We sell spares and grippers for pouch-packing machines through our online shop, and need a suction cup that pulls flat plastic bags open for filling. Two cups face each other, grip the two walls of a bag and draw apart; the same cups sometimes lift finished packs.

1. Supply is 100,000 cups a year.
2. The cup fits the hollow barbed fitting already on customers' machines: 8 mm stem, 10 mm barb whose back lies 9 mm below the collar, and a 6 mm nose ending 14 mm below the collar. Vacuum comes through the stem. An operator changes the cup by hand, without tools.
3. It stays within 38 mm across, also while gripping, and 27 mm from the collar to the sealing edge.
4. It seals on thin, slightly creased film with no more than 2 N of pressing force, at -0.2 to -0.6 bar. Film must not be drawn into the suction opening or cut off the vacuum.
5. It shortens by no more than 2 mm as it grips, since the machine's stroke sets the width of the bag's mouth.
6. At -0.9 bar on smooth, stiff, airtight work it holds 49 N straight off and 41.5 N along the surface. At -0.6 bar it carries a 1.9 kg pack.
7. When overloaded it lets go of the work before it comes off the fitting.
8. It also seals on firm packs curved to a radius of 160 mm and on soft filled pouches curved to 40 mm.
9. It works in freezer rooms at -20 °C and beside heat-sealing jaws at 120 °C.
10. It lasts a million grips.
11. Cups are posted loose in plain bags. They must not arrive with a creased or permanently bent sealing edge, which would come back to us as a leaking cup.
12. A fragment that breaks off must be easy to see among the packed goods.

---

The brief asks for two things that pull against each other. Limp film needs a soft edge that seals at a touch. The 49 N pull needs a stiff body that stays on its barb. I start with the pull and the pack, because they set the diameter.

At -0.9 bar, 49 N needs 49 / 0.09 = 544 mm² of sealed area, a circle of 26.3 mm. The seal doesn't sit at the outer edge under load; the vacuum draws it inward along the lip. With a 33 mm lip I expect it to settle near 27 mm, which gives 573 mm² and 51.5 N. A 30 mm cup of the same form would seal near 24 mm and hold only 41 N. So the pull alone would take 33 mm.

The pack needs more. At -0.6 bar those 573 mm² hold 34 N against its 18.6 N, a factor of 1.8, and I want two for fast moves. That takes 2 × 18.6 / 0.06 = 620 mm², a circle of 28.1 mm. So the lip is 34.2 mm, with its root and the shoulder moved out alike to keep its form. It should seal near 28.2 mm, on 625 mm², and hold 56 N at -0.9 bar.

For the layout I weigh a flat cup against a bellows. The fitting takes 14 mm of the 27 mm height, so one fold would fit in the rest, and it would follow uneven bags well. But a fold with even a 3 mm gap closes by those 3 mm when evacuated, and the brief allows 2 mm. A flat cup with a fixed stop behind its lip gives up little more than I choose. I choose 1 mm.

**Holding film without swallowing it**

The lip is a blade at about 30 degrees to the work, running from a 27.2 mm root to the 34.2 mm edge. Its wall is about 1.3 mm thick at the root and thins to a 0.4 mm rim. A feather edge would be softer still, but it wouldn't fill in the mould. As the lip flattens by 1 mm it swings about 15 degrees and spreads to about 35.5 mm, a stretch of 3 to 4% at the rim. I estimate 0.9 N to flatten it.

Behind the lip, a plain hollow face would let film belly in and close the port. Unbroken support rings would hold the film but shut the outer area off from the vacuum. Straight radial ribs would pass air, yet film could fold into the channels between them. I use three broken rings, six arcs each, with outside diameters of 14.8, 19.4 and 25 mm, and six studs round the port. The middle arcs stand in line with the gaps of the inner and outer rings, so air winds through and film finds no straight channel.

All tips lie in one plane 1 mm above the sealing edge; this is the stop. The floor is 1 mm behind the tips under the outer rings and 1.5 mm behind them inside 17.5 mm, where the air gathers. The port is 4 mm, or 12.6 mm². The tightest passage is the outer ring: six gaps of about 1.7 mm by 1 mm, some 10 mm² in all. That is a little less than the port, and I accept it for the support that the long outer arcs give.

The studs' rounded noses stop 2.7 mm from the axis at the floor, so they stand clear of the port's edge. At their rounded tips the film has a circle of about 6 mm to bridge. The shoulder, 22.7 mm across, backs the middle ring with 3.5 to 4 mm of rubber, and the top of the skirt backs the outer ring with 2.9 to 3.8 mm, so that the thinner lip does most of the bending.

**The grip on the barb**

The socket follows the fitting. The bore is 6 mm, stretched by a third over the 8 mm stem, and that squeeze is the air seal. It has no draft, so it grips evenly. An 8 mm groove, 2.5 mm tall, takes the 10 mm barb; its upper wall is 8.5 mm deep, 0.5 mm above the barb's back. The lower bore ends at 14 mm, level with the fitting's nose. An entry cone narrows from 8 to 6 mm over 2 mm to lead the nose in.

I consider a steel sleeve moulded into the neck to tighten the hold. But the barb has to open a 6 mm bore to 10 mm on its way in, and a sleeve would leave the rubber nowhere to swell. A plain rubber neck, tapering from 17 to 15 mm, does the job.

The barb's ledge is π/4 × (10² - 8²) = 28 mm², so 49 N presses on it at 1.7 MPa. The neck beside the groove has 150 mm² and sees 0.33 MPa. The side load is harsher on the neck: 41.5 N at the rib tips, 13.5 mm below the barb's back, makes 560 N·mm. On a section modulus of about 380 mm³ that is 1.5 MPa. Silicone of this hardness tears at about 7 MPa in a single pull at room temperature; how the neck stands a million pulls, and heat, is to be tested.

**One rubber, and getting it off the steel**

Nitrile wears well but ages quickly at 120 °C, and polyurethane softens before that. Silicone of 50 Shore A covers both ends of the temperature range and recovers well from squashing, which should help in the post. It is coloured right through, so a fragment shows: blue for most customers, orange for those who pack blue goods.

The whole cup is one compression moulding. Injection would fill faster, but the neck, with about 5 mm of wall round the bore, still has to cure, and the grooved socket still has to be stripped off a core. If a cycle takes eight minutes, 2,000 hours give 15,000 cups per impression, so eight impressions cover the year.

One plate forms the neck and the skirt's outside; the other forms the sealing band, floors, ribs and studs. They part at the top of the 0.4 mm rim, which keeps flash off the sealing face. Ribs and studs have 3 degrees of draft. A loose pin forms the socket and port. Its 8 mm collar has to come out through the 6 mm bore, which swells the neck, so pin and cup leave the cavity together and the cup is drawn off afterwards. The groove's corners are rounded by 0.5 mm so that the hot rubber doesn't tear there. Trimming and a post-cure finish it.

There is nothing to assemble. The operator wets the stem, grips the neck and pushes until the top face meets the collar. Venting the line lets the lip spring back and releases the bag.

**Against the brief**

- Yearly supply: met with eight impressions, if the eight-minute cycle holds.
- Fitting: the socket matches its sizes. Changing by hand is to be tested; I estimate a 35 N push on a wet stem. Pulling the old cup off a dry one is harder, at about 95 N; if hands can't manage that, the neck needs a finger grip.
- Room: met while the cup hangs straight, 35.5 mm across when flattened and 23.5 mm high. A full side load may lean it out of the 38 mm, as only 1.25 mm is spare on each side. The lean has to be worked out and tested, and the neck stiffened if it takes more.
- Pressing force: estimated at 0.9 N against 2 N, to be tested. Whether the lip then closes slight creases at -0.2 bar isn't shown, and belongs in the same test.
- Film kept out of the port: to be tested with the thinnest bags.
- Shortening: 1 mm until the rib tips land. How much the rubber squeezes beyond that is to be tested against the other 1 mm.
- Straight pull: 56 N worked out against 49 N. The margin of about 15% rests on where the seal settles, so it is to be tested.
- Pull along the surface: to be tested. It needs a friction of 41.5 / 56 = 0.74, which wet or oily work won't give, and the soft neck will lean noticeably.
- 1.9 kg pack: to be tested, with loose and off-centre packs too. With a stiff, airtight pack hung centrally, the cup holds 625 mm² × 0.06 = 37.5 N against 18.6 N, a factor of two; a loose or off-centre pack peels off sooner, and a falling pack can hurt someone.
- Letting go of the work first: estimated pull-off is 75 N on a wet stem and 95 N dry, against 56 N for the work, to be tested. 
- Firm curves: to be tested. A 160 mm radius falls away by 17.1² / 320 = 0.91 mm, which is inside the 1 mm of lip travel by only 0.09 mm. The limit is about 150 mm. Moulding tolerance can use up that margin; if it does, the rib tips must sit deeper.
- Soft pouches at 40 mm: to be tested. The surface falls away by 3.8 mm, so the pouch itself must yield by about 2.8 mm.
- Temperature: the silicone stands both ends of the range. How much grip the stretched bore keeps after long heat is to be tested.
- A million grips, and posting loose: both to be tested.
- Visible fragments: met with two colours. Blue would be lost among blue goods, so customers who pack those get the cup in orange, which adds an item to the shop's stock.

One weakness lies outside these figures. When an opened bag comes taut, the film drags the lip down and can peel it, so loose film lets go well below 49 N. This stays open: the buyer has to say how hard the bags pull, and the hold on film must be measured against that. If it falls short, the lip must be reshaped.

The model that follows shows the blue cup; the orange one differs only in its pigment. No cup should be released until its lip and the other open points above are tested, with loose and off-centre packs too, and only the orange one should be sold for blue goods.

design.py (build123d, millimetres) builds the pieces and their assembly, and ends with product, the parts list, where each made piece names the folder of its shop programs. Its other words: bodies: what moves as one, the first standing still; order: each copy with the way it comes from, and how far; show: about six seconds of the product at work; stands: false if it is held, hung or bolted down; mounted: what a wall, door or bench holds; part_of: the larger machine; limbs: a latch, tab or flap that bends as part of its piece; carries: the load of its use; yearly: how many are made in a year; spec: the ratings, loads, sizes and flows of such a product; tools: tool points with their payload.

FILE: design.py
"""F33 bag-opening vacuum suction cup: one silicone moulding, standing on its lip."""
from math import asin, atan2, cos, degrees, hypot, radians, sin, sqrt, tan

from build123d import *

# Neck and skirt
HEIGHT = 23.5
NECK_TOP_D = 15
NECK_EDGE_R = 0.3
NECK_FOOT_D = 17
NECK_BLEND_R = 0.5
SHOULDER_D = 22.7
SHOULDER_Z = 6
SHOULDER_R = 2

# Sealing lip: a straight blade that runs out from just beyond the outer ribs to a sharp sealing edge
LIP_D = 34.2  # seals near 28.2 mm, which holds the pack twice over at -0.6 bar
LIP_EDGE = 0.4  # a thin square rim in place of a feather edge, so that it fills
LIP_ROOT_D = 27.2
LIP_ROOT_R = 1  # blend from the sealing band into the floor

# Socket for the F-series barbed fitting, which is sold separately; depths are from the top face.
# The fitting has an 8 mm stem, a 10 mm barb 9 mm below its collar, and a 6 mm nose that ends at 14 mm
# Bore and groove are both stretched 2 mm over it: the bore seals, so it has no draft, and the groove's upper wall
# hangs on the barb. That holds about 75 N wet and 95 N dry, so the work lets go first; a thinner stem won't do.
ENTRY_D = 8
ENTRY_DEPTH = 2
BORE_D = 6
BORE_DEPTH = 14
GROOVE_D = 8
GROOVE_W = 2.5
GROOVE_DEPTH = 11
GROOVE_R = 0.5  # round corners, so that the hot cup strips off the core pin without tearing
PORT_D = 4

# Suction face: the tips of all ribs and studs lie in one plane, over a floor with two levels
TIP_Z = 1
TIP_R = 0.2
OUTER_FLOOR_Z = 2
INNER_FLOOR_Z = 2.5
INNER_FLOOR_D = 17.5
DRAFT = 3  # on ribs, studs and the floor's step
SECTORS = 6
PITCH = 360 / SECTORS

# Studs that hold the film off the port
STUD_RING_D = 9.8
STUD_GAP = 1.8
STUD_NOSE_R = 1
STUD_CORNER_R = 0.7

# Three broken rings: outside diameter, and the angle that one rib spans
RIB_W = 1.2
INNER_RING_D, INNER_RIB_ANGLE = 14.8, 44
MIDDLE_RING_D, MIDDLE_RIB_ANGLE = 19.4, 36
OUTER_RING_D, OUTER_RIB_ANGLE = 25, 52

VACUUM_BAR = -0.9  # full vacuum; film is handled at -0.2 to -0.6
PULL_N = 49
SHEAR_N = 41.5
PAYLOAD_KG = 1.9
GRAMS = 6.4

# Curved work. A soft pouch must yield to the studs to seat in the lip, down to a radius of 40 mm.
# Firm work must reach the lip before the studs land, so it may bulge no more than TIP_Z across the cup.
FIRM_CURVE_R = 150  # the tightest firm curve that seals without extra pressing
FIRM_SAG = (LIP_D / 2) ** 2 / (2 * FIRM_CURVE_R)

LIP_ZONES = 16  # four to a quarter
LIP_RUN = (LIP_D - LIP_ROOT_D) / 2
LIP_BACK_Z = LIP_EDGE + (SHOULDER_Z - LIP_EDGE) * (LIP_D - LIP_ROOT_D) / (LIP_D - SHOULDER_D)  # over the root
LIP_PIVOT_Z = (OUTER_FLOOR_Z + LIP_BACK_Z) / 2  # it bends about the middle of its wall
LIP_REACH = hypot(LIP_RUN, LIP_PIVOT_Z)
LIP_SLOPE = degrees(atan2(LIP_PIVOT_Z, LIP_RUN))


def lip_swing(rise):
    """The upward swing, in degrees, that lifts the sealing edge by rise."""
    return round(LIP_SLOPE - degrees(asin((LIP_PIVOT_Z - rise) / LIP_REACH)), 1)


LIP_SWING = lip_swing(TIP_Z)  # up: the edge lies level with the rib tips, and has spread to about 35.5 mm
CURVE_SWING = lip_swing(TIP_Z - FIRM_SAG)
LIP_DROOP = 30  # down: only work that is held by vacuum drags it there, until the seal lets go
TUG_DROOP = LIP_DROOP / 3


def corner(section, r, z):
    """The vertex of a half section that lies nearest to (r, z)."""
    return section.vertices().sort_by_distance((r, z, 0))[0]


def body_section():
    """Half section (r, z) of floors, lip, skirt, shoulder and neck."""
    lean = (INNER_FLOOR_Z - OUTER_FLOOR_Z) * tan(radians(DRAFT))
    with BuildSketch() as section:
        Polygon(
            (0, INNER_FLOOR_Z), (INNER_FLOOR_D / 2, INNER_FLOOR_Z),
            (INNER_FLOOR_D / 2 + lean, OUTER_FLOOR_Z), (LIP_ROOT_D / 2, OUTER_FLOOR_Z),
            (LIP_D / 2, 0), (LIP_D / 2, LIP_EDGE),
            (SHOULDER_D / 2, SHOULDER_Z), (NECK_FOOT_D / 2, SHOULDER_Z),
            (NECK_TOP_D / 2, HEIGHT), (0, HEIGHT),
            align=None)
        fillet(corner(section, LIP_ROOT_D / 2, OUTER_FLOOR_Z), LIP_ROOT_R)
        fillet(corner(section, SHOULDER_D / 2, SHOULDER_Z), SHOULDER_R)
        fillet(corner(section, NECK_FOOT_D / 2, SHOULDER_Z), NECK_BLEND_R)
        fillet(corner(section, NECK_TOP_D / 2, HEIGHT), NECK_EDGE_R)
    return section.sketch


def socket_section():
    """Half section (r, z) of port, bore, barb groove and entry cone."""
    groove_z = HEIGHT - GROOVE_DEPTH
    with BuildSketch() as section:
        Polygon(
            (0, INNER_FLOOR_Z), (PORT_D / 2, INNER_FLOOR_Z),
            (PORT_D / 2, HEIGHT - BORE_DEPTH), (BORE_D / 2, HEIGHT - BORE_DEPTH),
            (BORE_D / 2, groove_z), (GROOVE_D / 2, groove_z),
            (GROOVE_D / 2, groove_z + GROOVE_W), (BORE_D / 2, groove_z + GROOVE_W),
            (BORE_D / 2, HEIGHT - ENTRY_DEPTH), (ENTRY_D / 2, HEIGHT), (0, HEIGHT),
            align=None)
        fillet([corner(section, GROOVE_D / 2, z) for z in (groove_z, groove_z + GROOVE_W)], GROOVE_R)
    return section.sketch


def stud_outline():
    """One stud on +X: what the radial channels leave of a disc, with its nose toward the port."""
    nose = STUD_GAP / 2 / sin(radians(PITCH / 2))
    spread = STUD_RING_D * tan(radians(PITCH / 2))
    with BuildSketch() as outline:
        Polygon((nose, 0), (nose + STUD_RING_D, -spread), (nose + STUD_RING_D, spread), align=None)
        Circle(STUD_RING_D / 2, mode=Mode.INTERSECT)
        across = outline.vertices().sort_by(Axis.Y)
        fillet([across[0], across[-1]], STUD_CORNER_R)
        fillet(outline.vertices().sort_by(Axis.X)[0], STUD_NOSE_R)
    return outline.sketch


def rib_outline(ring_d, angle):
    """One arc of a broken ring, centred on +X; angle is its length over its round ends."""
    radius = (ring_d - RIB_W) / 2
    sweep_angle = angle - degrees(RIB_W / radius)
    with BuildSketch() as outline:
        with BuildLine():
            path = CenterArc((0, 0), radius, -sweep_angle / 2, sweep_angle)
        SlotArc(path, RIB_W)
    return outline.sketch


def support(outline):
    """A rib or stud, drafted from its rounded tip up to the level of the inner floor."""
    tips = Plane.XY.offset(TIP_Z)
    with BuildPart() as post:
        with BuildSketch(tips):
            add(outline)
        extrude(amount=INNER_FLOOR_Z - TIP_Z)
        draft(post.faces().sort_by(Axis.Z)[1:-1], tips, -DRAFT)
        fillet(post.edges().group_by(Axis.Z)[0], TIP_R)
    return post.part


def make_cup():
    body, socket = body_section(), socket_section()
    stud = support(stud_outline())
    inner_rib = support(rib_outline(INNER_RING_D, INNER_RIB_ANGLE))
    middle_rib = support(rib_outline(MIDDLE_RING_D, MIDDLE_RIB_ANGLE))
    outer_rib = support(rib_outline(OUTER_RING_D, OUTER_RIB_ANGLE))
    with BuildPart() as cup:
        with BuildSketch(Plane.XZ):
            add(body)
            add(socket, mode=Mode.SUBTRACT)
        revolve(axis=Axis.Z)
        # Each ring stands before the gaps of the next: air gets through, but film finds no straight channel.
        with PolarLocations(0, SECTORS):
            add(stud)
            add(middle_rib)
        with PolarLocations(0, SECTORS, start_angle=PITCH / 2):
            add(inner_rib)
            add(outer_rib)
    return cup.part


def lip_zone(k):
    """The k-th stretch of the lip, counted from +X, as it bends about the tangent to its root."""
    root, rim, step = LIP_ROOT_D / 2, LIP_D / 2, radians(360 / LIP_ZONES)
    near, far = rim * sin(step / 2), rim * sin(3 * step / 2)
    inner = sqrt(root ** 2 - near ** 2)
    quarter = [[(root, -near), (LIP_D, near)], [(inner, near), (LIP_D, far)],
               [(far, far), (LIP_D, LIP_D)], [(near, inner), (far, LIP_D)]]
    turns, place = divmod(k, len(quarter))
    corners = quarter[place]
    for _ in range(turns):
        corners = [(-y, x) for x, y in corners]
    xs, ys = zip(*corners)
    return {"name": f"lip {k + 1}", "of": "Cup-1",
            "box": [[min(xs), min(ys), -TIP_Z], [max(xs), max(ys), SHOULDER_Z]],
            "at": [root * cos(k * step), root * sin(k * step), LIP_PIVOT_Z],
            "axis": [sin(k * step), -cos(k * step), 0], "range": [-LIP_DROOP, LIP_SWING]}


def lip_pose(right, left, between):
    """The swing of every zone, blended from those at +X, at -X, and at front and back."""
    mean, slant = (right + left) / 2, (right - left) / 2
    ways = [cos(radians(k * 360 / LIP_ZONES)) for k in range(LIP_ZONES)]
    return {f"lip {k + 1}": round(between + slant * c + (mean - between) * c * c, 1) for k, c in enumerate(ways)}


if __name__ == "__main__":
    cup = make_cup()
    assembly = Compound(children=[
        Location((0, 0, 0)) * cup,  # Cup-1
    ])

RELAXED, FLAT = lip_pose(0, 0, 0), lip_pose(LIP_SWING, LIP_SWING, LIP_SWING)
SLANTED = lip_pose(LIP_SWING, 0, LIP_SWING / 2)
TUGGED = lip_pose(-TUG_DROOP, -TUG_DROOP, -TUG_DROOP)
CURVED = lip_pose(CURVE_SWING, CURVE_SWING, LIP_SWING)

# The cup has no drives, cables or boards. Its supply is the machine's vacuum, through the fitting's hollow stem.
product = {
    "name": "F33 bag-opening vacuum suction cup",
    "yearly": 100000,
    "part_of": "bag-opening gripper of a packaging robot",
    "pieces": {"Cup": {"folder": "cup", "material": "silicone", "finish": "#3f86d2 rubber"}},  # coloured through; orange for blue goods
    "bodies": {"cup": ["Cup-1"]},
    "limbs": [lip_zone(k) for k in range(LIP_ZONES)],
    "order": [{"put": ["Cup-1"]}],
    "stands": False,  # in use it hangs on the machine's fitting; off the machine it stands on its lip
    "mounted": ["Cup-1"],  # only its socket is held, by the stem's grip and the barb
    "tools": [{"on": "Cup-1", "at": [0, 0, TIP_Z], "payload_kg": PAYLOAD_KG}],
    "carries": [{"on": ["Cup-1"], "newtons": PULL_N}],
    "show": [
        {"move": SLANTED, "seconds": 1},  # the lip meets a slanting bag and seals
        {"move": FLAT, "seconds": 0.6},  # vacuum draws the film onto the ribs
        {"move": FLAT, "seconds": 1},  # it holds while the machine opens the bag
        {"move": TUGGED, "seconds": 0.6},  # the bag comes taut, and the held film drags the lip down
        {"move": FLAT, "seconds": 0.6},  # the pull eases, and vacuum draws the film back
        {"move": RELAXED, "seconds": 0.6},  # vented, the lip springs back
        {"move": CURVED, "seconds": 1},  # on a firm, curved pack it flattens along the crown and just lands at the sides
        {"move": RELAXED, "seconds": 0.6},
    ],
    "spec": {
        "size": [LIP_D, LIP_D, HEIGHT],
        "grams": GRAMS,
        "loads": [{"on": "Cup-1", "newtons": PULL_N, "way": [0, 0, -1], "at": [0, 0, TIP_Z]},
                  {"on": "Cup-1", "newtons": SHEAR_N, "way": [1, 0, 0], "at": [0, 0, TIP_Z]}],
        "flows": [{"of": "air", "bar": VACUUM_BAR, "bore": PORT_D,
                   "in": [0, 0, INNER_FLOOR_Z + TIP_Z], "out": [0, 0, HEIGHT - ENTRY_DEPTH]}],
    },
}
